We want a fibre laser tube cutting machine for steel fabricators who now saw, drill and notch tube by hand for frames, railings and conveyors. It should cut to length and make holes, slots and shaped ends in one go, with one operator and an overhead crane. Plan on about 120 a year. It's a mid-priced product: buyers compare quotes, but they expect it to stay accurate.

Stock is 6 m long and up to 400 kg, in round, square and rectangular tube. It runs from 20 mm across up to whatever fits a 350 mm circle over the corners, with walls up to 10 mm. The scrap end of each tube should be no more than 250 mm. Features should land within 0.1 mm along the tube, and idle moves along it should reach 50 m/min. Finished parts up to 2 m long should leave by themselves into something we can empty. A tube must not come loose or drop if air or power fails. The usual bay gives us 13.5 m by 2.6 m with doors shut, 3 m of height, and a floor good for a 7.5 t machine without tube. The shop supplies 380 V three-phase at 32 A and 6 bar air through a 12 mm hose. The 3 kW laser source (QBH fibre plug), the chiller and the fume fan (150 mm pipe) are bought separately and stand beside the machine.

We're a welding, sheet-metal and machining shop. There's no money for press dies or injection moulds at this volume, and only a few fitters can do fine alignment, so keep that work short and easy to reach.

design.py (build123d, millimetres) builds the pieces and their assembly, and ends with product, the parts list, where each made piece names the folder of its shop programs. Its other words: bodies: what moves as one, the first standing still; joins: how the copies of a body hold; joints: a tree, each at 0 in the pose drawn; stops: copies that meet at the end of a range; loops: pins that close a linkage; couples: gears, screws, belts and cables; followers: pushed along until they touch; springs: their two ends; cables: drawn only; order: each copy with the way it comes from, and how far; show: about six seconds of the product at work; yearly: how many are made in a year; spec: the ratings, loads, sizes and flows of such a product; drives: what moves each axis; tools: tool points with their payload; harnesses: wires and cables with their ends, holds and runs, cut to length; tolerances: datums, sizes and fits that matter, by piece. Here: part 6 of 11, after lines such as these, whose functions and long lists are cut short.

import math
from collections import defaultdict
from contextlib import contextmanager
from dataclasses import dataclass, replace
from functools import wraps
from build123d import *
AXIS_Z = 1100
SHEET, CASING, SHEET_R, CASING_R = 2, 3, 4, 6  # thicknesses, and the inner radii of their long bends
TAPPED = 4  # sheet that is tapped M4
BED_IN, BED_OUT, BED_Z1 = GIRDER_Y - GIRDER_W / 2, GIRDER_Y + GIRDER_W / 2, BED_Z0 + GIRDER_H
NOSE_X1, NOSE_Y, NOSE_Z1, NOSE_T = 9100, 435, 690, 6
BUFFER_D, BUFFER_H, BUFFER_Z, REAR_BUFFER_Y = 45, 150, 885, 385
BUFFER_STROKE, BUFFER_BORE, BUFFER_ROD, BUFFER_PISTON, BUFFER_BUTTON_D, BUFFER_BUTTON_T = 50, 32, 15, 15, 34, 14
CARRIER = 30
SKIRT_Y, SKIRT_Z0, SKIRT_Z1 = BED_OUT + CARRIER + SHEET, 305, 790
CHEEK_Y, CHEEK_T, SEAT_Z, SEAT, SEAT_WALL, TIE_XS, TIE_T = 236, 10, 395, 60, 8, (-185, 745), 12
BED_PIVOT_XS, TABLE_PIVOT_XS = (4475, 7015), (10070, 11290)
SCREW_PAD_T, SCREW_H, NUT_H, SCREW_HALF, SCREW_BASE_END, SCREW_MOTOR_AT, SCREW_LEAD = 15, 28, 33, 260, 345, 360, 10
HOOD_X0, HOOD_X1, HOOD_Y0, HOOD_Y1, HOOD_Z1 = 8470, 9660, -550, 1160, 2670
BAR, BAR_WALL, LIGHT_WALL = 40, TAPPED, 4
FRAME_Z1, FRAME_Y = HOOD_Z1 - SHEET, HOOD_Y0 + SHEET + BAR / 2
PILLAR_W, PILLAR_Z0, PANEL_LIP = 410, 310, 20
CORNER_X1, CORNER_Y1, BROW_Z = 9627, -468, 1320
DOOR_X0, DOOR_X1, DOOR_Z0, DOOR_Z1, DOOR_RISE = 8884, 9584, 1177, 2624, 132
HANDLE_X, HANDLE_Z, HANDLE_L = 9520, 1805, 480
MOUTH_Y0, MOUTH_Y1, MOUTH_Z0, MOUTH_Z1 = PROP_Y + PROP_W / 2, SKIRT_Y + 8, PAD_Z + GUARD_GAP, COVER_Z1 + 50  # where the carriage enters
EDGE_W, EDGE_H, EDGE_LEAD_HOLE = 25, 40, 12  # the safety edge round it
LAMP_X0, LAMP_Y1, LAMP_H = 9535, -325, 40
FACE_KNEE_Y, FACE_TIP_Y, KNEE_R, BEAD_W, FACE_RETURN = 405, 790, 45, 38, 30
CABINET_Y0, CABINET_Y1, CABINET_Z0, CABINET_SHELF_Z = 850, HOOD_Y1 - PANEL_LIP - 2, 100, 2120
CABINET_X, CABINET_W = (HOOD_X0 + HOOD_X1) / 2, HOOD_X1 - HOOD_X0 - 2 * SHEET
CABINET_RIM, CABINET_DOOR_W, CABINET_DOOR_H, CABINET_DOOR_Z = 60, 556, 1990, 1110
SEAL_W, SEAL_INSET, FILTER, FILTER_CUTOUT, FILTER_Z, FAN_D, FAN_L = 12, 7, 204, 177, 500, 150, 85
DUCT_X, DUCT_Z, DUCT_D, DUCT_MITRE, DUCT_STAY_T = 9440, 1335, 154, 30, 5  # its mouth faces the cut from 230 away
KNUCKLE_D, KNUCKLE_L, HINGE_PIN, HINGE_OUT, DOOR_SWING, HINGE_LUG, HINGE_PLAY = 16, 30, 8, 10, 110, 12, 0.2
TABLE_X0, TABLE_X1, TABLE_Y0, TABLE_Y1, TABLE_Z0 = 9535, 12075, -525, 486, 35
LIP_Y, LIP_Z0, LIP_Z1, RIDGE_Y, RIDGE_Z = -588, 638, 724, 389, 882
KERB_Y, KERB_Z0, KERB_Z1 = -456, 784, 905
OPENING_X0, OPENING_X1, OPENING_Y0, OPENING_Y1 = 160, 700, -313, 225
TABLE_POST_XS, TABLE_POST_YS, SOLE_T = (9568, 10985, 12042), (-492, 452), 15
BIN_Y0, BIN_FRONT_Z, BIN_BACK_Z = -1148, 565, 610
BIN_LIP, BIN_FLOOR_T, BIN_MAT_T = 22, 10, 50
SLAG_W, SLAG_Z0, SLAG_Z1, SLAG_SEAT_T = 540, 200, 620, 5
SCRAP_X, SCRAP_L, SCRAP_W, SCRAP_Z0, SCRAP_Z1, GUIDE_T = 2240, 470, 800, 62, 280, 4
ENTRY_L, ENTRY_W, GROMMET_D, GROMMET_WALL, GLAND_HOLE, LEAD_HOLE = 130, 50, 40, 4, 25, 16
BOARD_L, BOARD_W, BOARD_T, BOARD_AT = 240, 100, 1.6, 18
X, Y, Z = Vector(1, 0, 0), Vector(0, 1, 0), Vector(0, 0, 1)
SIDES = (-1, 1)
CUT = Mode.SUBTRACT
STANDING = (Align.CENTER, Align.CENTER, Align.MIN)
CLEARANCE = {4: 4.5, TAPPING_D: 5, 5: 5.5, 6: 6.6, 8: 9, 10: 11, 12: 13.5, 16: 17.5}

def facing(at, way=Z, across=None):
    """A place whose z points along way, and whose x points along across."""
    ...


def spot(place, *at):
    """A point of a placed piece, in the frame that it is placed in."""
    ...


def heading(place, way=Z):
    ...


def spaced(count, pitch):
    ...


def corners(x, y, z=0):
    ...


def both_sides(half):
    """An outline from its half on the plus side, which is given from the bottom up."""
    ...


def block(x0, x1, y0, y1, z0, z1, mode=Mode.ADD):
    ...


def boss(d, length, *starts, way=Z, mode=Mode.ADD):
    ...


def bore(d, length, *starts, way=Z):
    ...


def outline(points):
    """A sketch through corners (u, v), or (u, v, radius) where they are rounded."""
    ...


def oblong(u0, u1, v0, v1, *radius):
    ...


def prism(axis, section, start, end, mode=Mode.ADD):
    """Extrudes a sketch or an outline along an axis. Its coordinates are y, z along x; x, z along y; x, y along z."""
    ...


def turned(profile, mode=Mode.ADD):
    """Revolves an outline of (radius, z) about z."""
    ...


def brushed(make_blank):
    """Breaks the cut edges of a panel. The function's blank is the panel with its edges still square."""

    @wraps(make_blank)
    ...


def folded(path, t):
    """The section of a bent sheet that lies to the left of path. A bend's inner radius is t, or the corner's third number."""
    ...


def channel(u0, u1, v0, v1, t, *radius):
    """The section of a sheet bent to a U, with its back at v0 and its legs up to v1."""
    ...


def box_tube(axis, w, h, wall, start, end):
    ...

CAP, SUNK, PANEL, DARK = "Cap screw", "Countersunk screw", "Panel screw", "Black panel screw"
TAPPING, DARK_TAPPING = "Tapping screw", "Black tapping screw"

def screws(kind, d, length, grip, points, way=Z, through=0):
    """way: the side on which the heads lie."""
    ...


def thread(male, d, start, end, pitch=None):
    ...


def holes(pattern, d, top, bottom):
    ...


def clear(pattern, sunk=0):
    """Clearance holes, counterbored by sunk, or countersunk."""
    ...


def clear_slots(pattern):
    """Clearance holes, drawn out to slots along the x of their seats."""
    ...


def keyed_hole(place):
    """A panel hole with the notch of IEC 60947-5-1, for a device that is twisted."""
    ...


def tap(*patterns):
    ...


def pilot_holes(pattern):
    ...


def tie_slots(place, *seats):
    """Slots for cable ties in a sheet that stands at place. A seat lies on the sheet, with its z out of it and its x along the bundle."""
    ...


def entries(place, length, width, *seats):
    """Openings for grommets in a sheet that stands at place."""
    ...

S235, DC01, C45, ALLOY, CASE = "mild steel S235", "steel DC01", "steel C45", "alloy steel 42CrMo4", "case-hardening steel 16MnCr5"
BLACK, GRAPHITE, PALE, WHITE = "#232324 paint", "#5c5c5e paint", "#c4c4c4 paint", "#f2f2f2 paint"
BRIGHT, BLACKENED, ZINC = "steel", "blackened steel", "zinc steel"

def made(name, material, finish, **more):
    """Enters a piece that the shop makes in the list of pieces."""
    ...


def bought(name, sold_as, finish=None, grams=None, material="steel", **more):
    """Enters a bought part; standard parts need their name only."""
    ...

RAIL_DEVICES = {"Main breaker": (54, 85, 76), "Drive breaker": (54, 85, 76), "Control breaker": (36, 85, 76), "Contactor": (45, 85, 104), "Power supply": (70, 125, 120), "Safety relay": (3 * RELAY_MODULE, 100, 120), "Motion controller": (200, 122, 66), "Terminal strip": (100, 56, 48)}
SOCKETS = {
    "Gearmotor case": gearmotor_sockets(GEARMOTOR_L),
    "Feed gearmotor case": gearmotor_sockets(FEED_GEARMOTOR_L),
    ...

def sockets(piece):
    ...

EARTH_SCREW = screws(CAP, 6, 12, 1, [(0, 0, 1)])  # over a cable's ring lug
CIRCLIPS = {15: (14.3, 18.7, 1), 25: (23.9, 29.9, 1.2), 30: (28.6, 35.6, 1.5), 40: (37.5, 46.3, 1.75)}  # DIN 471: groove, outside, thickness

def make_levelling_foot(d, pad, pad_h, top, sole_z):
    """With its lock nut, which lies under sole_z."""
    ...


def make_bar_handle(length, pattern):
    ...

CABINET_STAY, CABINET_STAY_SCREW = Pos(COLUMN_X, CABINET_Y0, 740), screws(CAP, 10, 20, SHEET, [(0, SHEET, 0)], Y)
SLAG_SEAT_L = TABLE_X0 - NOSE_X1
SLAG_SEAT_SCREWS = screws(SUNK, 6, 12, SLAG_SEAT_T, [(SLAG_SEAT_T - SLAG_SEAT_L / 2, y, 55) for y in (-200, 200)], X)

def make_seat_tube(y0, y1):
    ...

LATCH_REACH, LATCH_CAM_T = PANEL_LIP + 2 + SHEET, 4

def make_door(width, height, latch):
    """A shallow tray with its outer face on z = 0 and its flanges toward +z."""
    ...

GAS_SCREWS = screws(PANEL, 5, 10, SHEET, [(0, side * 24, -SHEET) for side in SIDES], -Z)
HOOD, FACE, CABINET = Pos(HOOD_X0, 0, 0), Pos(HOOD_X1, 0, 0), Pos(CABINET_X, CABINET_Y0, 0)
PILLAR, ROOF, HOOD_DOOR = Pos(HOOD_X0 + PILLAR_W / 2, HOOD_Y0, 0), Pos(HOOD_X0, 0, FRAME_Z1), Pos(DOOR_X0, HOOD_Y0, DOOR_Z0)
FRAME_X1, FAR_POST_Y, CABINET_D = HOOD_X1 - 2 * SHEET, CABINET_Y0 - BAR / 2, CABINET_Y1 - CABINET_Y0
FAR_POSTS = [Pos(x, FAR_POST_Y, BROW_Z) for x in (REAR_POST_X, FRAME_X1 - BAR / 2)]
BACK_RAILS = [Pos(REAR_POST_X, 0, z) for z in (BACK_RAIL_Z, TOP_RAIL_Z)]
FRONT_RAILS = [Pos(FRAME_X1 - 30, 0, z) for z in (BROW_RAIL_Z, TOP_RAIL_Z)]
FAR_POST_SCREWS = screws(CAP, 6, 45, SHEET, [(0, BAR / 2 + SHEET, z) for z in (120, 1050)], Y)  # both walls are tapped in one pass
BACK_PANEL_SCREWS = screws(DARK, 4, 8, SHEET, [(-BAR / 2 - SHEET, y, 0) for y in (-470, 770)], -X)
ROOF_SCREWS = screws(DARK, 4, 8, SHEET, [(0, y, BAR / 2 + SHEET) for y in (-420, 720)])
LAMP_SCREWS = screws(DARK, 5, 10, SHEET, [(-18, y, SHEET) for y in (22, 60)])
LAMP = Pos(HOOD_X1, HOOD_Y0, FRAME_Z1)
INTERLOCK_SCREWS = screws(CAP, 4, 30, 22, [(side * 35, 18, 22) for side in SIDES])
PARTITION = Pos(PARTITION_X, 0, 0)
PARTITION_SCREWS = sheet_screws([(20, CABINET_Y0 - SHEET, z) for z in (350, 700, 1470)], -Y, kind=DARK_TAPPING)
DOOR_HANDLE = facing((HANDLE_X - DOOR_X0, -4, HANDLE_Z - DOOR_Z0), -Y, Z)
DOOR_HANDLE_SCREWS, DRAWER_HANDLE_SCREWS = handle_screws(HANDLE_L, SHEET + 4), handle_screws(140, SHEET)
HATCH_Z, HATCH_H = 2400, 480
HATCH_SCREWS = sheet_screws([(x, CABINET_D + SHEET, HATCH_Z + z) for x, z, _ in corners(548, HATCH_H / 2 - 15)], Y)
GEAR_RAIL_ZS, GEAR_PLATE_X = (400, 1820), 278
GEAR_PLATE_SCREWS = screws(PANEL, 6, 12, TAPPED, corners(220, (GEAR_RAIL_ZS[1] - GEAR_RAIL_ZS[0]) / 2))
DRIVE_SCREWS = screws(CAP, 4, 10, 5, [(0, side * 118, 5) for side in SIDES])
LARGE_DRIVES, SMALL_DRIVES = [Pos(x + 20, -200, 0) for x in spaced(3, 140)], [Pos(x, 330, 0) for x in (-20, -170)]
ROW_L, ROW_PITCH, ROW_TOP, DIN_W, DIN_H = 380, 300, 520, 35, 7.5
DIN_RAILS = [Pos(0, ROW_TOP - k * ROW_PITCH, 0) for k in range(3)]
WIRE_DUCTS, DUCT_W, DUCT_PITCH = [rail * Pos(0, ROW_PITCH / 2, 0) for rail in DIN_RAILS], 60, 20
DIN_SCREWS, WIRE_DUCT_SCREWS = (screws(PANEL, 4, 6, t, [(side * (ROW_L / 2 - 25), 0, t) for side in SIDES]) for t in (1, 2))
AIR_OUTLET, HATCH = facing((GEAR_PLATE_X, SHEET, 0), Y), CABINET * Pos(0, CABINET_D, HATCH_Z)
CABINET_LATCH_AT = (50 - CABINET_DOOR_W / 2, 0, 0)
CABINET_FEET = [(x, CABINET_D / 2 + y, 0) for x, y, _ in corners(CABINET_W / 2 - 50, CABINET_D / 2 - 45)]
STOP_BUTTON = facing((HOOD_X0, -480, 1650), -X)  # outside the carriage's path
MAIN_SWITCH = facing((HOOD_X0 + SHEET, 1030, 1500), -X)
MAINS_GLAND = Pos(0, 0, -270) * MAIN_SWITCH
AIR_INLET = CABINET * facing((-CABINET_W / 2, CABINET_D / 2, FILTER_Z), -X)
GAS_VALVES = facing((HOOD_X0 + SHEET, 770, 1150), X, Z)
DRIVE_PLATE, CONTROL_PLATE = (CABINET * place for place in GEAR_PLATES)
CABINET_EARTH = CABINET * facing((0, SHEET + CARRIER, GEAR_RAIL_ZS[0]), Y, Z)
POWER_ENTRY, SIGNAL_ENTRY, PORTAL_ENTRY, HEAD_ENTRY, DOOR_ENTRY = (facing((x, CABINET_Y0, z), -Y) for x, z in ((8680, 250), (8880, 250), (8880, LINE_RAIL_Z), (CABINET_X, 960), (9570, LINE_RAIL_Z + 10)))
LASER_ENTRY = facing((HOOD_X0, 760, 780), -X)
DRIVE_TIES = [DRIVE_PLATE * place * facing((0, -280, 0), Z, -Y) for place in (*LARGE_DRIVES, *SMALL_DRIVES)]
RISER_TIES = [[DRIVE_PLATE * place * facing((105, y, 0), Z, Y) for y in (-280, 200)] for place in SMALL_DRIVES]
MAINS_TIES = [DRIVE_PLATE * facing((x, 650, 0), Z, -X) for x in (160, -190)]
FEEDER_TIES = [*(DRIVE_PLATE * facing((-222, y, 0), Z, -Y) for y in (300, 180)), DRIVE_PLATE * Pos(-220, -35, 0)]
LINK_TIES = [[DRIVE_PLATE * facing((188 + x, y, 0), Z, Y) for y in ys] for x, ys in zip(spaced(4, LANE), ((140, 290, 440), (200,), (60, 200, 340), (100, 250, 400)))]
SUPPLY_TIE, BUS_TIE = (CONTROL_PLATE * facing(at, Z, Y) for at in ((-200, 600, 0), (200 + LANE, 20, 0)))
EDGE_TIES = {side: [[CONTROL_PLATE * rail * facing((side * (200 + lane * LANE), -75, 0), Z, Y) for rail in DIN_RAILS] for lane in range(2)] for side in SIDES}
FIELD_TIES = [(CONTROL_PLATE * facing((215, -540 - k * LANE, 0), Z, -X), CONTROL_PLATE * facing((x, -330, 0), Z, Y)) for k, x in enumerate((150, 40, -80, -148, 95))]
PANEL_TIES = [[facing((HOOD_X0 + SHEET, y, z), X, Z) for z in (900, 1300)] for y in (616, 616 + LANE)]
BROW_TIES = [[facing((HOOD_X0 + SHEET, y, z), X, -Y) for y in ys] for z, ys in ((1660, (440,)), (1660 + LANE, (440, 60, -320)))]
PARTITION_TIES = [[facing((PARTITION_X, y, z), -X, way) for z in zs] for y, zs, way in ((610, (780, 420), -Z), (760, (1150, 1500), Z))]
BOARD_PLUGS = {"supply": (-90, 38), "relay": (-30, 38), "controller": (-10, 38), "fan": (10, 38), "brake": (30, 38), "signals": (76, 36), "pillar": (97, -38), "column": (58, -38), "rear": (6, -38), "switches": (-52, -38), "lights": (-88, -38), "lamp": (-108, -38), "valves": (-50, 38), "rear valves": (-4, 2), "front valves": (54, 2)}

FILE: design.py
@made("Door pane", "acrylic", "#131414 plastic")
def make_door_pane():
    """A gloss facing, which runs up over the lintel. The steel door behind it stops the beam."""
    left, width, top, lamp, under = 24, DOOR_X1 - DOOR_X0, HOOD_Z1 - DOOR_Z0, LAMP_X0 - DOOR_X0 - 4, DOOR_Z1 - DOOR_Z0
    with BuildPart() as part:
        prism("y", [(left, DOOR_RISE * left / width, 2), (width, DOOR_RISE, 2), (width, under, 2), (lamp, under, 4), (lamp, top, 2), (left, top, 2)], -4, 0)
        clear(DOOR_HANDLE_SCREWS.at(DOOR_HANDLE))
    return part.part


@bought("Door handle", "bar handle 16 x 480, tapped M6", "black plastic", 290, "aluminium", threads=DOOR_HANDLE_SCREWS.threads)
def make_door_handle():
    return make_bar_handle(HANDLE_L, DOOR_HANDLE_SCREWS)


@bought("Door interlock", "coded safety door switch with magnetic latch, 24 V", "#d8b818 plastic", 130, "PA6")
def make_door_interlock():
    with BuildPart() as part:
        prism("z", oblong(-45, 45, 0, 30, 3), 0, 22)
        sockets("Door interlock")
        clear(INTERLOCK_SCREWS)
    return part.part


@made("Dark face panel", DC01, GRAPHITE)
@brushed
def make_dark_face_panel():
    lap = 35
    with BuildPart() as part:
        prism("z", folded([(CORNER_X1 + 1 - HOOD_X1, CORNER_Y1 - 4), (-SHEET, CORNER_Y1 - 4), (-SHEET, FACE_TIP_Y + lap)], SHEET), BROW_Z, FRAME_Z1)
        prism("x", [(FACE_KNEE_Y + lap, BROW_Z), (FACE_TIP_Y + lap, BROW_Z), (FACE_TIP_Y + lap, FRAME_Z1)], -2 * SHEET, 0, CUT)
    return part.part


@made("Face bead", DC01, GRAPHITE)
@brushed
def make_face_bead():
    """It runs round the knee and out along the brow."""
    inner, toe = FACE_KNEE_Y - BEAD_W, FACE_KNEE_Y - BEAD_W - KNEE_R
    edge = [(toe, BROW_Z + 3), (FACE_KNEE_Y, BROW_Z + 3, KNEE_R), (FACE_TIP_Y - 1, FRAME_Z1), (FACE_TIP_Y - BEAD_W - 1, FRAME_Z1), (inner + 2, BROW_Z + 10, KNEE_R), (toe, BROW_Z + 10)]
    with BuildPart() as part:
        prism("x", edge, -SHEET, 0)
    return part.part


@made("White face panel", DC01, WHITE)
@brushed
def make_white_face_panel():
    """It is coated apart, and bonded to the cabinet's side and the dark panel. A return wraps the cabinet's corner."""
    edge = [(FACE_KNEE_Y - KNEE_R, BROW_Z - 5), (CABINET_Y0, BROW_Z - 5, 70), (CABINET_Y0, CABINET_Z0), (HOOD_Y1, CABINET_Z0), (HOOD_Y1, HOOD_Z1), (FACE_TIP_Y, HOOD_Z1, 40), (FACE_KNEE_Y, BROW_Z + 2, KNEE_R), (FACE_KNEE_Y - KNEE_R, BROW_Z + 2)]
    corner, top = CABINET_Y0 - SHEET, BROW_Z - 85
    with BuildPart() as part:
        prism("x", edge, -SHEET, 0)
        block(-SHEET, 0, corner, corner + 3 * SHEET, CABINET_Z0, top + 2 * SHEET, CUT)
        prism("z", folded([(-FACE_RETURN, corner), (0, corner), (0, corner + 4 * SHEET)], SHEET), CABINET_Z0, top)
    return part.part


@made("Hood back panel", DC01, BLACK)
@brushed
def make_hood_back_panel():
    near = HOOD_Y0 + 36
    with BuildPart() as part:
        prism("x", [(near, MOUTH_Z1), (MOUTH_Y1, MOUTH_Z1, 3), (MOUTH_Y1, SKIRT_Z0), (CABINET_Y0, SKIRT_Z0), (CABINET_Y0, FRAME_Z1), (near, FRAME_Z1)], 0, SHEET)
        keyed_hole(HOOD.inverse() * STOP_BUTTON)
        bore(EDGE_LEAD_HOLE, SHEET, SOCKETS["Safety edge"]["contacts"].at, way=X)
        clear(BACK_PANEL_SCREWS.at(*BACK_RAILS).within(HOOD))
        clear(GAS_SCREWS.at(GAS_VALVES).within(HOOD))
        bore(20, SHEET, *[spot(HOOD.inverse() * GAS_VALVES, *SOCKETS["Gas valves"][gas].at) for gas in ("oxygen", "nitrogen")], way=-X)
        entries(HOOD, ENTRY_L, ENTRY_W, LASER_ENTRY)
        tie_slots(HOOD, *[seat for lane in PANEL_TIES + BROW_TIES for seat in lane])
    return part.part


@bought("Safety edge", f"self-adhesive safety edge {EDGE_W} x {EDGE_H}, 25 overtravel, two break contacts, 24 V, mitred to a U", "black rubber", 1100, "rubber EPDM")
def make_safety_edge():
    """A hand or arm that the carriage carries against the hood's mouth trips it."""
    inner = [(MOUTH_Y0, MOUTH_Z0), (MOUTH_Y0, MOUTH_Z1), (MOUTH_Y1, MOUTH_Z1), (MOUTH_Y1, MOUTH_Z0)]
    outer = [(MOUTH_Y1 + EDGE_W, MOUTH_Z0), (MOUTH_Y1 + EDGE_W, MOUTH_Z1 + EDGE_W), (MOUTH_Y0 - EDGE_W, MOUTH_Z1 + EDGE_W), (MOUTH_Y0 - EDGE_W, MOUTH_Z0)]
    with BuildPart() as part:
        prism("x", inner + outer, -EDGE_H, 0)
        fillet(part.edges().group_by(Axis.X)[0], 8)
        sockets("Safety edge")
    return part.part


@made("Hood roof", DC01, BLACK)
@brushed
def make_hood_roof():
    with BuildPart() as part:
        prism("z", oblong(SHEET, FRAME_X1 - HOOD_X0, HOOD_Y0 + SHEET, CABINET_Y0, 3), 0, SHEET)
        clear(ROOF_SCREWS.at(BACK_RAILS[1], FRONT_RAILS[1]).within(ROOF))
        clear(LAMP_SCREWS.at(LAMP).within(ROOF))
        bore(DUCT_D + 2, SHEET, (DUCT_X - HOOD_X0, 0, 0))
    return part.part


@bought("Interlock magnet", "coded magnet of the safety door switch, for bonding", "#d8b818 plastic", 45, "PA6")
def make_interlock_magnet():
    """On the door's inner face, in the coordinates of the switch"""
    with BuildPart() as part:
        prism("y", oblong(-40, 40, 8, 22, 3), -PANEL_LIP, -1)
    return part.part


@bought("Warning lamp", "corner LED warning lamp, red, 24 V 5 W", "#e3141e plastic", 260, "PC", threads=LAMP_SCREWS.threads)
def make_warning_lamp():
    back, far, post, step = LAMP_X0 - HOOD_X1, LAMP_Y1 - HOOD_Y0, CORNER_X1 - HOOD_X1, CORNER_Y1 - 4 - HOOD_Y0
    with BuildPart() as part:
        prism("z", [(back, SHEET), (back, -10, 6), (10, -10, 16), (10, far, 6), (-SHEET, far), (-SHEET, step), (post, step), (post, SHEET)], -LAMP_H, 0)
        tap(LAMP_SCREWS)
    return part.part


@made("Partition", DC01, BLACK)
@brushed
def make_partition():
    with BuildPart() as part:
        prism("z", folded([(35, CABINET_Y0), (0, CABINET_Y0), (0, NOSE_Y + 7)], SHEET), SKIRT_Z0, AXIS_Z + NOSE_Y)
        clear(PARTITION_SCREWS)
        tie_slots(PARTITION, *PARTITION_TIES[0], *PARTITION_TIES[1])
    return part.part


@made("Fume duct", S235, GRAPHITE)
def make_fume_duct():
    """It hangs beside the head and ends flush with the roof, where the fume fan's pipe plugs in with a duct nipple 150."""
    with BuildPart() as part:
        turned(oblong(DUCT_D / 2 - SHEET, DUCT_D / 2, -DUCT_D, HOOD_Z1 - DUCT_Z))
        split(bisect_by=Plane.XY.rotated((0, DUCT_MITRE, 0)))
    return part.part


@made("Duct stay", S235, GRAPHITE)
def make_duct_stay():
    with BuildPart() as part:
        block(DUCT_D / 3, FRONT_RAILS[0].position.X - 30 - DUCT_X, -60, 60, -DUCT_STAY_T / 2, DUCT_STAY_T / 2)
        Cylinder(DUCT_D / 2, DUCT_STAY_T, mode=CUT)
    return part.part


@made("Cabinet shell", DC01, BLACK)
@brushed
def make_cabinet_shell():
    with BuildPart() as part:
        prism("z", channel(-CABINET_W / 2, CABINET_W / 2, 0, CABINET_D - SHEET, SHEET, SHEET_R), CABINET_Z0, HOOD_Z1)
        clear(FAR_POST_SCREWS.at(*FAR_POSTS).within(CABINET))
        clear(CABINET_STAY_SCREW.at(CABINET_STAY).within(CABINET))
        pilot_holes(PARTITION_SCREWS.at(PARTITION).within(CABINET))
        keyed_hole(CABINET.inverse() * MAIN_SWITCH)
        bore(GLAND_HOLE, SHEET, spot(CABINET.inverse() * MAINS_GLAND), way=X)
        with Locations(CABINET.inverse() * AIR_INLET):
            Box(FILTER_CUTOUT, FILTER_CUTOUT, 2 * SHEET, mode=CUT)
        entries(CABINET, ENTRY_L, ENTRY_W, POWER_ENTRY, SIGNAL_ENTRY, PORTAL_ENTRY)
        entries(CABINET, GROMMET_D, GROMMET_D, HEAD_ENTRY, DOOR_ENTRY)
    return part.part


def make_cabinet_plate(*foot_holes):
    with BuildPart() as part:
        prism("z", oblong(SHEET - CABINET_W / 2, CABINET_W / 2 - SHEET, SHEET, CABINET_D - SHEET, SHEET_R), 0, CASING)
        if foot_holes:
            bore(18, CASING, *foot_holes)
    return part.part


@made("Cabinet floor", DC01, BLACK)
def make_cabinet_floor():
    return make_cabinet_plate(*CABINET_FEET)


CABINET_SOLE_YS = [y - CABINET_D / 2 for _, y, _ in CABINET_FEET[:2]]


@made("Cabinet sole", S235, BLACK, threads=[thread(False, 16, (0, y, 0), (0, y, SOLE_T)) for y in CABINET_SOLE_YS])
def make_cabinet_sole():
    with BuildPart() as part:
        prism("z", oblong(-SEAT / 2, SEAT / 2, CABINET_SOLE_YS[0] - SEAT / 2, CABINET_SOLE_YS[1] + SEAT / 2, 8), 0, SOLE_T)
        bore(16, SOLE_T, *[(0, y, 0) for y in CABINET_SOLE_YS])
    return part.part


@made("Cabinet shelf", DC01, BLACK)
def make_cabinet_shelf():
    with BuildPart() as part:
        add(make_cabinet_plate())
        prism("z", oblong(-220, 220, 100, 220, 15), 0, CASING, CUT)  # the warm air rises through it to the outlet filter
    return part.part


@made("Cabinet roof", DC01, BLACK)
def make_cabinet_roof():
    return make_cabinet_plate()


@made("Cabinet front", DC01, BLACK)
@brushed
def make_cabinet_front():
    half = CABINET_W / 2 - CABINET_RIM
    with BuildPart() as part:
        block(-CABINET_W / 2, CABINET_W / 2, CABINET_D - SHEET, CABINET_D, CABINET_Z0, HOOD_Z1)
        for x0, x1, z, rise in ((-half, -22, CABINET_DOOR_Z, CABINET_DOOR_H / 2 - 25), (22, half, CABINET_DOOR_Z, CABINET_DOOR_H / 2 - 25), (-half, half, HATCH_Z, HATCH_H / 2 - 30)):
            prism("y", oblong(x0, x1, z - rise, z + rise, 10), CABINET_D - SHEET, CABINET_D, CUT)
        pilot_holes(HATCH_SCREWS)
    return part.part


@made("Cabinet hatch", DC01, PALE)
@brushed
def make_cabinet_hatch():
    with BuildPart() as part:
        with BuildSketch(Plane.XZ):
            RectangleRounded(2 * CABINET_DOOR_W + 10, HATCH_H, 5)
            with Locations((AIR_OUTLET.position.X, 0)):
                Rectangle(FILTER_CUTOUT, FILTER_CUTOUT, mode=CUT)
        extrude(amount=-SHEET)
        clear(HATCH_SCREWS.within(Pos(0, CABINET_D, HATCH_Z)))
    return part.part


@made("Cabinet door", DC01, PALE)
@brushed
def make_cabinet_door():
    return make_door(CABINET_DOOR_W, CABINET_DOOR_H, CABINET_LATCH_AT)


@bought("Door seal", "self-adhesive soft EPDM foam strip 12 x 32, 3 kPa, joined to a frame", "black rubber", 210, "foam")
def make_door_seal():
    """As the shut door squeezes it"""
    u, v = CABINET_DOOR_W / 2 - SEAL_INSET, CABINET_DOOR_H / 2 - SEAL_INSET
    with BuildPart() as part:
        prism("z", oblong(-u, u, -v, v, SEAL_W + 4), SHEET, SHEET + PANEL_LIP + 0.5)
        prism("z", oblong(SEAL_W - u, u - SEAL_W, SEAL_W - v, v - SEAL_W, 4), 0, 2 * PANEL_LIP, CUT)
    return part.part


@bought("Outlet filter", f"snap-in louvred filter grille {FILTER} x {FILTER} with G3 mat, IP54", "grey plastic", 260, "ABS")
def make_outlet_filter():
    """Its mat is not drawn"""
    rim, neck, mouth = FILTER / 2, FILTER_CUTOUT / 2 - 0.1, FILTER_CUTOUT / 2 - 3
    with BuildPart() as part:
        prism("z", oblong(-rim, rim, -rim, rim, 6), 0, 8)
        block(-neck, neck, -neck, neck, -20, 0)
        prism("x", both_sides([(neck, -8), (neck + 0.7, -SHEET)]), -60, 60)
        block(-mouth, mouth, -mouth, mouth, -20, 8, CUT)
        with Locations(*[Pos(0, y, 1) * Rot(45, 0, 0) for y in spaced(12, 14)]):
            Box(2 * mouth + 1, 16, 1.5)
    return part.part


@made("Gear rail", S235, BLACK)
def make_gear_rail():
    place = CABINET * Pos(0, SHEET + CARRIER / 2, GEAR_RAIL_ZS[0])
    with BuildPart() as part:
        Box(1080, CARRIER, 20)
        tap(GEAR_PLATE_SCREWS.at(DRIVE_PLATE, CONTROL_PLATE).within(place), EARTH_SCREW.at(CABINET_EARTH).within(place))
    return part.part


def make_gear_plate(place, ties, *patterns):
    with BuildPart() as part:
        prism("z", oblong(-248, 248, -750, 750, 5), -TAPPED, 0)
        clear(GEAR_PLATE_SCREWS)
        tap(*patterns)
        tie_slots(place, *ties)
    return part.part


@made("Drive plate", "galvanised steel DX51D", ZINC)
def make_drive_plate():
    with BuildPart() as part:
        add(make_gear_plate(DRIVE_PLATE, [*DRIVE_TIES, *RISER_TIES[0], *RISER_TIES[1], *MAINS_TIES, *sum(LINK_TIES, []), *FEEDER_TIES], DRIVE_SCREWS.at(*LARGE_DRIVES, *SMALL_DRIVES)))
        bore(GROMMET_D, 2 * CARRIER, spot(DRIVE_PLATE.inverse() * CABINET_STAY))  # over the stay's screw
    return part.part


@made("Control plate", "galvanised steel DX51D", ZINC)
def make_control_plate():
    ties = [seat for lane in EDGE_TIES[-1] + EDGE_TIES[1] + FIELD_TIES for seat in lane]
    return make_gear_plate(CONTROL_PLATE, [*ties, SUPPLY_TIE, BUS_TIE], DIN_SCREWS.at(*DIN_RAILS), WIRE_DUCT_SCREWS.at(*WIRE_DUCTS))


@bought("DIN rail", "top hat rail EN 60715, 35 x 7.5", ZINC, 135)
def make_din_rail():
    with BuildPart() as part:
        prism("x", both_sides([(13.5, 0), (13.5, DIN_H - 1), (DIN_W / 2, DIN_H - 1), (DIN_W / 2, DIN_H), (12.5, DIN_H), (12.5, 1)]), -ROW_L / 2, ROW_L / 2)
        clear(DIN_SCREWS)
    return part.part


@bought("Wire duct", "slotted wiring duct 60 x 60", "grey plastic", 170, "PVC")
def make_wire_duct():
    with BuildPart() as part:
        prism("x", channel(-DUCT_W / 2, DUCT_W / 2, 0, DUCT_W, 2), 10 - ROW_L / 2, ROW_L / 2 - 10)  # its lid is not drawn
        with Locations(*[(x, 0, 12) for x in spaced(18, DUCT_PITCH)]):
            Box(13, DUCT_W, DUCT_W, align=STANDING, mode=CUT)
        clear(WIRE_DUCT_SCREWS)
    return part.part


def rail_claws(width):
    """The seat of a housing that snaps on a DIN rail 35 x 7.5."""
    claw = DIN_W / 2
    prism("x", both_sides([(claw + 1, 3), (claw - 0.6, DIN_H - 1), (claw, DIN_H - 1), (claw, DIN_H)]), -width / 2, width / 2, CUT)


def make_rail_device(piece):
    """A housing with a terminal step above and below its front."""
    width, height, depth = RAIL_DEVICES[piece]
    step = 0.7 * depth
    with BuildPart() as part:
        prism("x", both_sides([(height / 2, 3), (height / 2, step), (height / 2 - 18, step), (height / 2 - 18, depth, 2)]), -width / 2, width / 2)
        rail_claws(width)
        sockets(piece)
    return part.part


@made("Field board", "FR4", "green plastic")
def make_field_board():
    """It fuses the 24 V, drives valves, pump and lamp, and brings switches and buttons to the controller's level."""
    with BuildPart() as part:
        prism("z", oblong(-BOARD_L / 2, BOARD_L / 2, -BOARD_W / 2, BOARD_W / 2), 0, BOARD_T)
        with Locations(BOARD_PLUGS["signals"]):
            bore(3.2, BOARD_T, *[(x, 0, 0) for x in spaced(2, 63.5)])  # D-sub 37
    return part.part


@bought("Board carrier", f"snap-in carrier for a board of {BOARD_L} x {BOARD_W}, clips on a DIN rail", "#2f7a4a plastic", 170, "PVC")
def make_board_carrier():
    half, edge, top = BOARD_L / 2, BOARD_W / 2, BOARD_AT + BOARD_T
    with BuildPart() as part:
        prism("x", both_sides([(24, 3), (24, 8), (edge + 1.6, 8), (edge + 1.6, top + 3)]), -half - 2, half + 2)
        prism("x", both_sides([(edge - 1.5, 10), (edge - 1.5, BOARD_AT), (edge, BOARD_AT), (edge, top), (edge - 0.6, top), (edge + 0.4, top + 3)]), -half, half, CUT)
        rail_claws(BOARD_L + 4)
    return part.part


@bought("Main breaker", "circuit breaker 400 V C32, three poles, clips on a DIN rail", "white plastic", 360, "PA6")
def make_main_breaker():
    return make_rail_device("Main breaker")


@bought("Control breaker", "circuit breaker 400 V C10, two poles, clips on a DIN rail", "white plastic", 240, "PA6")
def make_control_breaker():
    return make_rail_device("Control breaker")


@bought("Drive breaker", "circuit breaker 400 V C6, three poles, clips on a DIN rail", "white plastic", 360, "PA6")
def make_drive_breaker():
    return make_rail_device("Drive breaker")


@bought("Contactor", "contactor 400 V 32 A, three poles, coil 24 V 5 W, clips on a DIN rail", "grey plastic", 520, "PA6")
def make_contactor():
    return make_rail_device("Contactor")


@bought("Power supply", "power supply 380 V to 24 V 15 A, clips on a DIN rail", "aluminium", 1300, "aluminium")
def make_power_supply():
    return make_rail_device("Power supply")


@bought("Safety relay", "modular safety relay 24 V 4 W, PL e: five inputs of two channels, monitored reset, instant and delayed contacts; clips on a DIN rail", "#d8b818 plastic", 520, "PA6")
def make_safety_relay():
    return make_rail_device("Safety relay")


@bought("Motion controller", "five-axis tube cutting controller with height control, 24 V 20 W, clips on a DIN rail", "#3c3f44 plastic", 900, "PC-ABS")
def make_motion_controller():
    return make_rail_device("Motion controller")


@bought("Terminal strip", "strip of 10 earth terminals 10 mm2, clips on a DIN rail", "#9fb82a plastic", 280, "PA6")
def make_terminal_strip():
    return make_rail_device("Terminal strip")


@bought("Cabinet fan", f"snap-in filter fan {FILTER} x {FILTER} with G3 mat, IP54, 120 m3/h, 24 V 12 W", "grey plastic", 800, "ABS")
def make_cabinet_fan():
    """It blows filtered air in under the drives, and keeps the cabinet above the pressure of the hood."""
    neck = FILTER_CUTOUT / 2 - 0.1
    with BuildPart() as part:
        add(make_outlet_filter())
        block(-neck, neck, -neck, neck, -23, -20)
        boss(FAN_D, FAN_L - 20, (0, 0, -FAN_L))
        for r in range(26, FAN_D // 2 - 6, 8):
            turned(oblong(r, r + 6, -FAN_L, -20), CUT)  # its rotor is not drawn
        block(2 - FAN_D / 2, FAN_D / 2 - 2, -2, 2, -FAN_L, -20)
    return part.part


def make_drive(piece, width):
    with BuildPart() as part:
        block(-width / 2, width / 2, -125, 125, 0, 5)
        prism("z", oblong(-width / 2, width / 2, -108, 108, 4), 5, 185)
        sockets(piece)
        clear(DRIVE_SCREWS)
    return part.part


@bought("Large drive", "servo drive 380 V 3 kW with safe torque off and braking resistor", "#3c3f44 plastic", 2700, "PC-ABS")
def make_large_drive():
    return make_drive("Large drive", 90)


@bought("Small drive", "servo drive 380 V 750 W with safe torque off", "#3c3f44 plastic", 1700, "PC-ABS")
def make_small_drive():
    return make_drive("Small drive", 60)


@bought("Cabinet foot", "levelling foot M16 x 120 with lock nut, pad 60", BLACKENED, 440, threads=[thread(True, 16, (0, 0, CABINET_Z0 - SOLE_T), (0, 0, 130))])
def make_cabinet_foot():
    return make_levelling_foot(16, 60, 12, 130, CABINET_Z0 - SOLE_T)


# ---------------------------------------------------------------- unloading table, bin and drawers

TABLE, TABLE_L = Pos(TABLE_X0, 0, 0), TABLE_X1 - TABLE_X0
TABLE_SLOPE, TABLE_SOLE_Z, TABLE_POST_TOPS = (RIDGE_Z - LIP_Z1) / (RIDGE_Y - LIP_Y), 45, (715, 865)
TABLE_RAIL_YS = (TABLE_POST_YS[0] + SEAT, TABLE_POST_YS[1] - SEAT)
TABLE_TOP_SCREWS = screws(DARK, 4, 8, CASING, [(TABLE_L / 2 + x, TABLE_Y1 + CASING, RIDGE_Z - 25) for x in spaced(3, 1100)], Y)

CLEAT_XS, CLEAT_Z, CLEAT_H, CLEAT_NOSE = [TABLE_L / 2 + x for x in spaced(2, 1900)], 690, 20, 12
BIN_FEET = [(TABLE_L / 2 + x, BIN_Y0 + 310, TABLE_Z0) for x in spaced(3, 700)]
BIN_FLOOR_Z = TABLE_Z0 + CASING + BIN_FLOOR_T
TABLE_ENTRY = facing((TABLE_X0, 375, 295), -X)
TABLE_STOP = facing((TABLE_X1 - 135, TABLE_Y1, 750), Y)


@bought("Short foot", "levelling foot M16 x 100 with lock nut, pad 60", BLACKENED, 410, threads=[thread(True, 16, (0, 0, TABLE_SOLE_Z), (0, 0, 110))])
def make_short_foot():
    return make_levelling_foot(16, 60, 12, 110, TABLE_SOLE_Z)


def under_top(y):
    return min(LIP_Z1 + (y - LIP_Y) * TABLE_SLOPE - CASING * math.hypot(1, TABLE_SLOPE), RIDGE_Z - CASING)


def make_table_tube(axis, length):
    with BuildPart() as part:
        box_tube(axis, SEAT, SEAT, LIGHT_WALL, 0, length)
    return part.part


@made("Table front post", S235, BLACK)
def make_table_front_post():
    return make_table_tube("z", TABLE_POST_TOPS[0] - TABLE_SOLE_Z - SOLE_T)


@made("Table back post", S235, BLACK)
def make_table_back_post():
    return make_table_tube("z", TABLE_POST_TOPS[1] - TABLE_SOLE_Z - SOLE_T)


@made("Table rail", S235, BLACK)
def make_table_rail():
    return make_table_tube("x", TABLE_L - 2 * CASING)


TABLE_SOLE_XS = [x - TABLE_X0 for x in TABLE_POST_XS]


@made("Table sole", S235, BLACK, threads=[thread(False, 16, (x, 0, 0), (x, 0, SOLE_T)) for x in TABLE_SOLE_XS])
def make_table_sole():
    with BuildPart() as part:
        block(CASING, TABLE_L - CASING, -SEAT / 2, SEAT / 2, 0, SOLE_T)
        bore(16, SOLE_T, *[(x, 0, 0) for x in TABLE_SOLE_XS])
    return part.part


@made("Table seat tube", S235, BLACK)
def make_table_seat_tube():
    return make_seat_tube(TABLE_RAIL_YS[0] + SEAT / 2, TABLE_RAIL_YS[1] - SEAT / 2)


@made("Table rib", S235, BLACK)
def make_table_rib():
    front, back = TABLE_Y0 + 8, TABLE_Y1 - 8
    with BuildPart() as part:
        prism("x", [(front, under_top(front) - 90), (back, under_top(back) - 90), (back, under_top(back)), (RIDGE_Y, under_top(RIDGE_Y)), (front, under_top(front))], -3, 3)
    return part.part


def make_table_end(inner):
    edge = [(TABLE_Y0, BIN_BACK_Z), (BIN_Y0, BIN_FRONT_Z, 6), (BIN_Y0, TABLE_Z0, 6), (TABLE_Y1 + CASING, TABLE_Z0), (TABLE_Y1 + CASING, RIDGE_Z), (RIDGE_Y, RIDGE_Z), (RIDGE_Y, KERB_Z1, 3), (KERB_Y, KERB_Z0, 3), (KERB_Y, KERB_Z0 - 36), (LIP_Y, LIP_Z1 + 2, 3), (LIP_Y, LIP_Z0, 3), (TABLE_Y0, LIP_Z0)]
    with BuildPart() as part:
        prism("x", edge, 0, CASING)
        if inner:
            entries(TABLE, GROMMET_D, GROMMET_D, TABLE_ENTRY)
    return part.part


@made("Table inner end", DC01, BLACK)
@brushed
def make_table_inner_end():
    return make_table_end(inner=True)


@made("Table outer end", DC01, BLACK)
@brushed
def make_table_outer_end():
    return make_table_end(inner=False)


@made("Table front wall", DC01, BLACK)
@brushed
def make_table_front_wall():
    with BuildPart() as part:
        block(CASING, TABLE_L - CASING, 0, CASING, TABLE_Z0, LIP_Z1 + 4)
        for x in CLEAT_XS:
            prism("y", oblong(x - 5, x + 5, CLEAT_Z - 2, CLEAT_Z + CLEAT_H + 0.3, 1), 0, CASING, CUT)
    return part.part


@made("Table back wall", DC01, BLACK)
@brushed
def make_table_back_wall():
    with BuildPart() as part:
        block(CASING, TABLE_L - CASING, -TAPPED, 0, TABLE_Z0, RIDGE_Z - 10)
        tap(TABLE_TOP_SCREWS.within(Pos(0, TABLE_Y1, 0)))
        keyed_hole(Pos(-TABLE_X0, -TABLE_Y1, 0) * TABLE_STOP)
    return part.part


@made("Table top", DC01, BLACK)
@brushed
def make_table_top():
    back = TABLE_Y1 + CASING
    slope = Plane(origin=(0, LIP_Y, LIP_Z1), x_dir=X, z_dir=(0, -TABLE_SLOPE, 1))
    near, far = (round((y - LIP_Y) * math.hypot(1, TABLE_SLOPE)) for y in (OPENING_Y0, OPENING_Y1))
    with BuildPart() as part:
        prism("x", folded([(back, RIDGE_Z - 38), (back, RIDGE_Z, CASING_R), (RIDGE_Y, RIDGE_Z, CASING_R), (LIP_Y, LIP_Z1, CASING_R), (LIP_Y, LIP_Z0)], CASING), CASING + 0.5, TABLE_L - CASING - 0.5)
        for x in TABLE_PIVOT_XS:
            extrude(slope * outline(oblong(x - TABLE_X0 + OPENING_X0, x - TABLE_X0 + OPENING_X1, near, far, 8)), amount=2 * CASING, both=True, mode=CUT)
        clear_slots(TABLE_TOP_SCREWS)
    return part.part


@made("Top cleat", S235, BLACK)
def make_top_cleat():
    """Its nose hooks into the front wall, and holds the front edge of the top down."""
    front, back, top = TABLE_Y0 + CASING + 1, TABLE_Y0 + 70, CLEAT_Z + CLEAT_H
    with BuildPart() as part:
        prism("x", [(front - CLEAT_NOSE, CLEAT_Z, 2), (back - 30, CLEAT_Z, 5), (back, under_top(back)), (front, under_top(front)), (front, top), (front - CLEAT_NOSE, top - 3, 2)], -CASING, CASING)
    return part.part


@bought("Bin foot", "levelling foot M16 x 50 with lock nut, pad 80", BLACKENED, 360, threads=[thread(True, 16, (0, 0, TABLE_Z0), (0, 0, 56))])
def make_bin_foot():
    return make_levelling_foot(16, 80, 6, 56, TABLE_Z0)


@made("Bin", DC01, BLACK)
@brushed
def make_bin():
    with BuildPart() as part:
        prism("x", folded([(BIN_Y0 + BIN_LIP, BIN_FRONT_Z), (BIN_Y0, BIN_FRONT_Z, CASING_R), (BIN_Y0, TABLE_Z0, CASING_R), (TABLE_Y0, TABLE_Z0)], CASING), CASING, TABLE_L - CASING)
        bore(CLEARANCE[16], CASING, *BIN_FEET)
    return part.part


@made("Bin floor", S235, BLACK, threads=[thread(False, 16, (x, y, z + CASING), (x, y, BIN_FLOOR_Z)) for x, y, z in BIN_FEET])
def make_bin_floor():
    """It takes the blow of a falling part to the feet under its middle and to the walls"""
    with BuildPart() as part:
        block(CASING, TABLE_L - CASING, BIN_Y0 + CASING + CASING_R, TABLE_Y0, BIN_FLOOR_Z - BIN_FLOOR_T, BIN_FLOOR_Z)
        bore(16, BIN_FLOOR_Z, *BIN_FEET)
    return part.part


@bought("Bin mat", f"impact mat of bonded rubber granules, {BIN_MAT_T} thick, cut to size", "black rubber", 60000, "rubber")
def make_bin_mat():
    with BuildPart() as part:
        block(3 * CASING, TABLE_L - 3 * CASING, BIN_Y0 + BIN_LIP + 2, TABLE_Y0 - 2 * CASING, BIN_FLOOR_Z, BIN_FLOOR_Z + BIN_MAT_T)
        bore(24, BIN_FLOOR_Z + BIN_MAT_T, *BIN_FEET)
    return part.part


@made("Slag seat", S235, BLACK)
def make_slag_seat():
    """It also ties the table to the bed."""
    with BuildPart() as part:
        prism("y", channel(-SLAG_SEAT_L / 2, SLAG_SEAT_L / 2, 0, 80, SLAG_SEAT_T), -SLAG_W / 2, SLAG_W / 2 + 30)
        clear(SLAG_SEAT_SCREWS)
        holes(SLAG_SEAT_SCREWS, LEAD_HOLE, SLAG_SEAT_L, SLAG_SEAT_L / 2)  # ways for the countersink, then plug welds
    return part.part


SLAG_DRAWER = (SLAG_SEAT_L - 2 * SLAG_SEAT_T - 1, SLAG_W, SLAG_Z1 - SLAG_Z0 - SLAG_SEAT_T)
SCRAP_DRAWER = (SCRAP_L, SCRAP_W, SCRAP_Z1 - SCRAP_Z0)
CASTORS = corners(SCRAP_L / 2 - 35, SCRAP_W / 2 - 35)
DRAWER_INSET = 5  # floor and ends clear the bends of the seat


def drawer_handle_place(width, height):
    return facing((0, -width / 2, height - 85), -Y, X)


def make_drawer(length, width, height, *castors):
    with BuildPart() as part:
        prism("x", channel(-width / 2, width / 2, 0, height, SHEET, SHEET_R), -length / 2, length / 2)
        for side in SIDES:
            block(side * (length / 2 - DRAWER_INSET), side * length / 2, -width / 2, width / 2, 0, 15, CUT)
        clear(DRAWER_HANDLE_SCREWS.at(drawer_handle_place(width, height)))
        if castors:
            bore(CLEARANCE[10], SHEET, *castors)
    return part.part


def make_drawer_end(_, width, height):
    with BuildPart() as part:
        prism("x", both_sides([(width / 2 - SHEET, SHEET, SHEET_R), (width / 2 - SHEET, height)]), -SHEET / 2, SHEET / 2)
    return part.part


@made("Slag drawer", DC01, BLACK)
@brushed
def make_slag_drawer():
    return make_drawer(*SLAG_DRAWER)


@made("Slag drawer end", DC01, BLACK)
@brushed
def make_slag_drawer_end():
    return make_drawer_end(*SLAG_DRAWER)


@made("Scrap drawer", DC01, BLACK)
@brushed
def make_scrap_drawer():
    return make_drawer(*SCRAP_DRAWER, *CASTORS)


@made("Scrap drawer end", DC01, BLACK)
@brushed
def make_scrap_drawer_end():
    return make_drawer_end(*SCRAP_DRAWER)


@made("Drawer guide", S235, BLACK)
def make_drawer_guide():
    with BuildPart() as part:
        prism("y", folded([(50, 0), (0, 0), (0, -50)], GUIDE_T), 20 - BED_OUT, BED_OUT - 20)
    return part.part


@made("Drawer stop", S235, BLACK)
def make_drawer_stop():
    with BuildPart() as part:
        block(-100, 100, 0, 6, 0, 50)
    return part.part


@bought("Drawer handle", "bar handle 16 x 140, tapped M6", "black plastic", 90, "aluminium", threads=DRAWER_HANDLE_SCREWS.threads)
def make_drawer_handle():
    return make_bar_handle(140, DRAWER_HANDLE_SCREWS)


@bought("Castor", "castor 50 with M10 stem", "black plastic", 160, threads=[thread(True, 10, (0, 0, 0), (0, 0, 15))])
def make_castor():
    with BuildPart() as part:
        boss(50, 18, (-9, 0, 25 - SCRAP_Z0), way=X)
        prism("x", both_sides([(9, 16 - SCRAP_Z0, 6), (20, 0)]), -14, 14)
        boss(10, 15)
    return part.part


# ---------------------------------------------------------------- putting it together

PLACES, BODIES = defaultdict(list), defaultdict(list, frame=[])
JOINS, JOINTS, STOPS, LOOPS, COUPLES, FOLLOWERS, SPRINGS, DRIVES, ORDER, HARNESSES = [], [], [], [], [], [], [], [], [], []
BENCHES = [ORDER]
STANDARDS = {CAP: ("ISO4762", BLACKENED), SUNK: ("ISO10642", BLACKENED), PANEL: ("ISO7380", ZINC), DARK: ("ISO7380", BLACKENED), TAPPING: ("TAPPING", ZINC), DARK_TAPPING: ("TAPPING", BLACKENED)}
AIR, BOOSTED = 0.6, 0.8  # N a mm2, from the shop and behind the booster
DRAWN_BACK = {"feed": -600}  # the rear chuck is behind the first support, and the tube out of the front chuck
GEARMOTOR_TORQUE, SERVO_THRUST = 9.55 * 10 * 0.95, 2.39 * 2000 * math.pi * 0.9 / SCREW_LEAD


def place_copy(piece, place, body):
    PLACES[piece].append(place)
    BODIES[body].append(name := f"{piece}-{len(PLACES[piece])}")
    return name


def step(names, way, travel, **more):
    """way: the side that it comes from, or a list of moves from its place outward."""
    approach = {"path": [list(move) for move in way]} if isinstance(way, list) else {"from": list(way), "travel": travel}
    begun = any("put" in earlier for earlier in BENCHES[-1])
    BENCHES[-1].append({"put": list(names), **more, **(approach if begun else {})})


def last_step():
    return BENCHES[-1][-1]["put"][-1]


def join(name, **kinds):
    for kind, others in kinds.items():
        JOINS.extend([name, other, kind] for other in ([others] if isinstance(others, str) else others))


def put(piece, place, way=Z, travel=100, body="frame", **joins):
    """Places a copy, which comes in from way at the next step and is joined to the copies named."""
    name = place_copy(piece, place, body)
    step([name], way, travel)
    join(name, **joins)
    return name


def put_all(piece, places, way=Z, travel=100, body="frame", **joins):
    names = [place_copy(piece, place, body) for place in places]
    step(names, way, travel)
    for name in names:
        join(name, **joins)
    return names


def put_unit(way, travel, *parts):
    """The parts (piece, place, body) of one bought unit."""
    names = [place_copy(*part) for part in parts]
    step(names, way, travel)
    return names


def fasten(pattern, body="frame", then=()):
    """then: the moves that follow when the screws are drawn out, where there is no straight way."""
    name, (standard, finish) = f"{pattern.kind} {pattern.size}", STANDARDS[pattern.kind]
    bought(name, f"{standard} {pattern.size}", finish)
    way, travel = heading(pattern.seats[0]), pattern.length + 5
    return put_all(name, pattern.seats, [way * travel, *then] if then else way, travel, body)


@contextmanager
def aside(name, way=Z, travel=1000, **more):
    """What is put within is built on a bench, and then comes in as one."""
    BENCHES.append([])
    yield
    steps = BENCHES.pop()
    BENCHES[-1].append({"group": name, "steps": steps})
    step([f"@{name}"], way, travel, **more)


def joint(name, kind, on, at, axis, span=None, stops=(), **more):
    """A joint has the name of the body that it moves. stops: the copies that meet at each end of the span."""
    JOINTS.append({"name": name, "type": kind, "on": on, "moves": name, "at": list(at), "axis": list(axis), **({"range": list(span)} if span else {}), **more})
    STOPS.extend({"joint": name, "at": end, "between": list(pair)} for end, pair in zip(span or (), stops) if pair)


def drive(name, by, rated, speed, peak=1, **more):
    DRIVES.append({"joint": name, "by": list(by), "rated": math.floor(rated), "peak": math.floor(rated * peak), "speed": speed, **more})


for size in CIRCLIPS:
    bought(f"Circlip {size}", f"circlip DIN 471 for a shaft of {size}", BLACKENED, size**2 / 250, "spring steel")


def fit_pin(piece, d, place, grip, body):
    way = heading(place)
    pin = put(piece, place, -way, grip + 20, body)
    put(f"Circlip {d}", place * Pos(0, 0, grip), way, 15, body, snap=pin)


def fit_in_panel(piece, places, t=SHEET):
    way = heading(places[0])
    put_all(piece, places, way, 50)
    put_all("Ring nut", [place * Pos(0, 0, -t - 4) for place in places], -way, 45)


def fit_earth_screw(place):
    put_all("Earth screw", EARTH_SCREW.at(place).seats, heading(place), 20)


def fit_feet(piece, points):
    put_all(piece, [Pos(x, y, 0) for x, y in points], -Z, 200)


def fit_door(name, piece, place, hinges, knuckles, hand=1):
    """Welds the knuckles to a door, and returns the door with the pair that meets when it is wide open."""
    door = put(piece, place, body=name)
    turn = Location() if hand > 0 else Pos(0, 0, KNUCKLE_L) * Rot(0, 180, 0)
    eyes = put_all("Door knuckle", [hinge * turn for hinge in hinges], heading(hinges[0], -Y), 40, name, weld=door)
    return door, (eyes[0], knuckles[0])


def hung_open(name, hinge, hand=1):
    """A door is offered up to its hinges square to the wall, and then shut."""
    return aside(name, [heading(hinge, X) * hand * 40, heading(hinge, -Y) * 200], turn={"at": list(spot(hinge)), "axis": list(Z * -hand), "angle": 90})


def fit_latched_door(name, piece, place, latch_at, hinges, knuckles, wall, way_out, hand=1, seal=None, earth=None):
    out, latch_name = heading(place, -Z), f"{name} latch"
    latch = facing(spot(place, *latch_at), out, heading(place, -X))
    with hung_open(name, hinges[0], hand):
        door, wide_open = fit_door(name, piece, place, hinges, knuckles, hand)
        pair = put_unit(out, 50, ("Latch body", latch, name), ("Latch knob", latch, latch_name))
        put("Ring nut", latch * Pos(0, 0, -SHEET - 4), -out, 40, name)
        if seal:
            put(seal, place, -out, 40, name, glue=door)
        if earth:
            put("Earth stud", earth, -out, 40, name, weld=door)
    for hinge, eye in zip(hinges, knuckles):
        put("Hinge pin", hinge, Z, 90, press=eye)
    put("Latch cam", latch * Pos(0, 0, -LATCH_REACH), [out * -15, *way_out], body=latch_name)
    joint(name, "hinge", "frame", spot(hinges[0]), Z * -hand, (0, DOOR_SWING), ((door, wall), wide_open), after={latch_name: 90})
    joint(latch_name, "hinge", name, spot(latch), out, holds_by=pair)  # stops inside the latch end its turn at 90 degrees


def fit_shock_absorbers(places):
    cases = []
    for place in places:
        name = f"shock plunger {len(PLACES['Shock plunger']) + 1}"
        case, plunger = put_unit(heading(place), 30, ("Shock absorber", place, "frame"), ("Shock plunger", place, name))
        joint(name, "slide", "frame", spot(place, 0, 0, BUFFER_H - 25), heading(place), (-BUFFER_STROKE, 0), [(plunger, case)] * 2)
        FOLLOWERS.append({"joint": name, "between": [plunger, "Carriage plate-1"], "toward": 1})
        cases.append(case)
    return cases
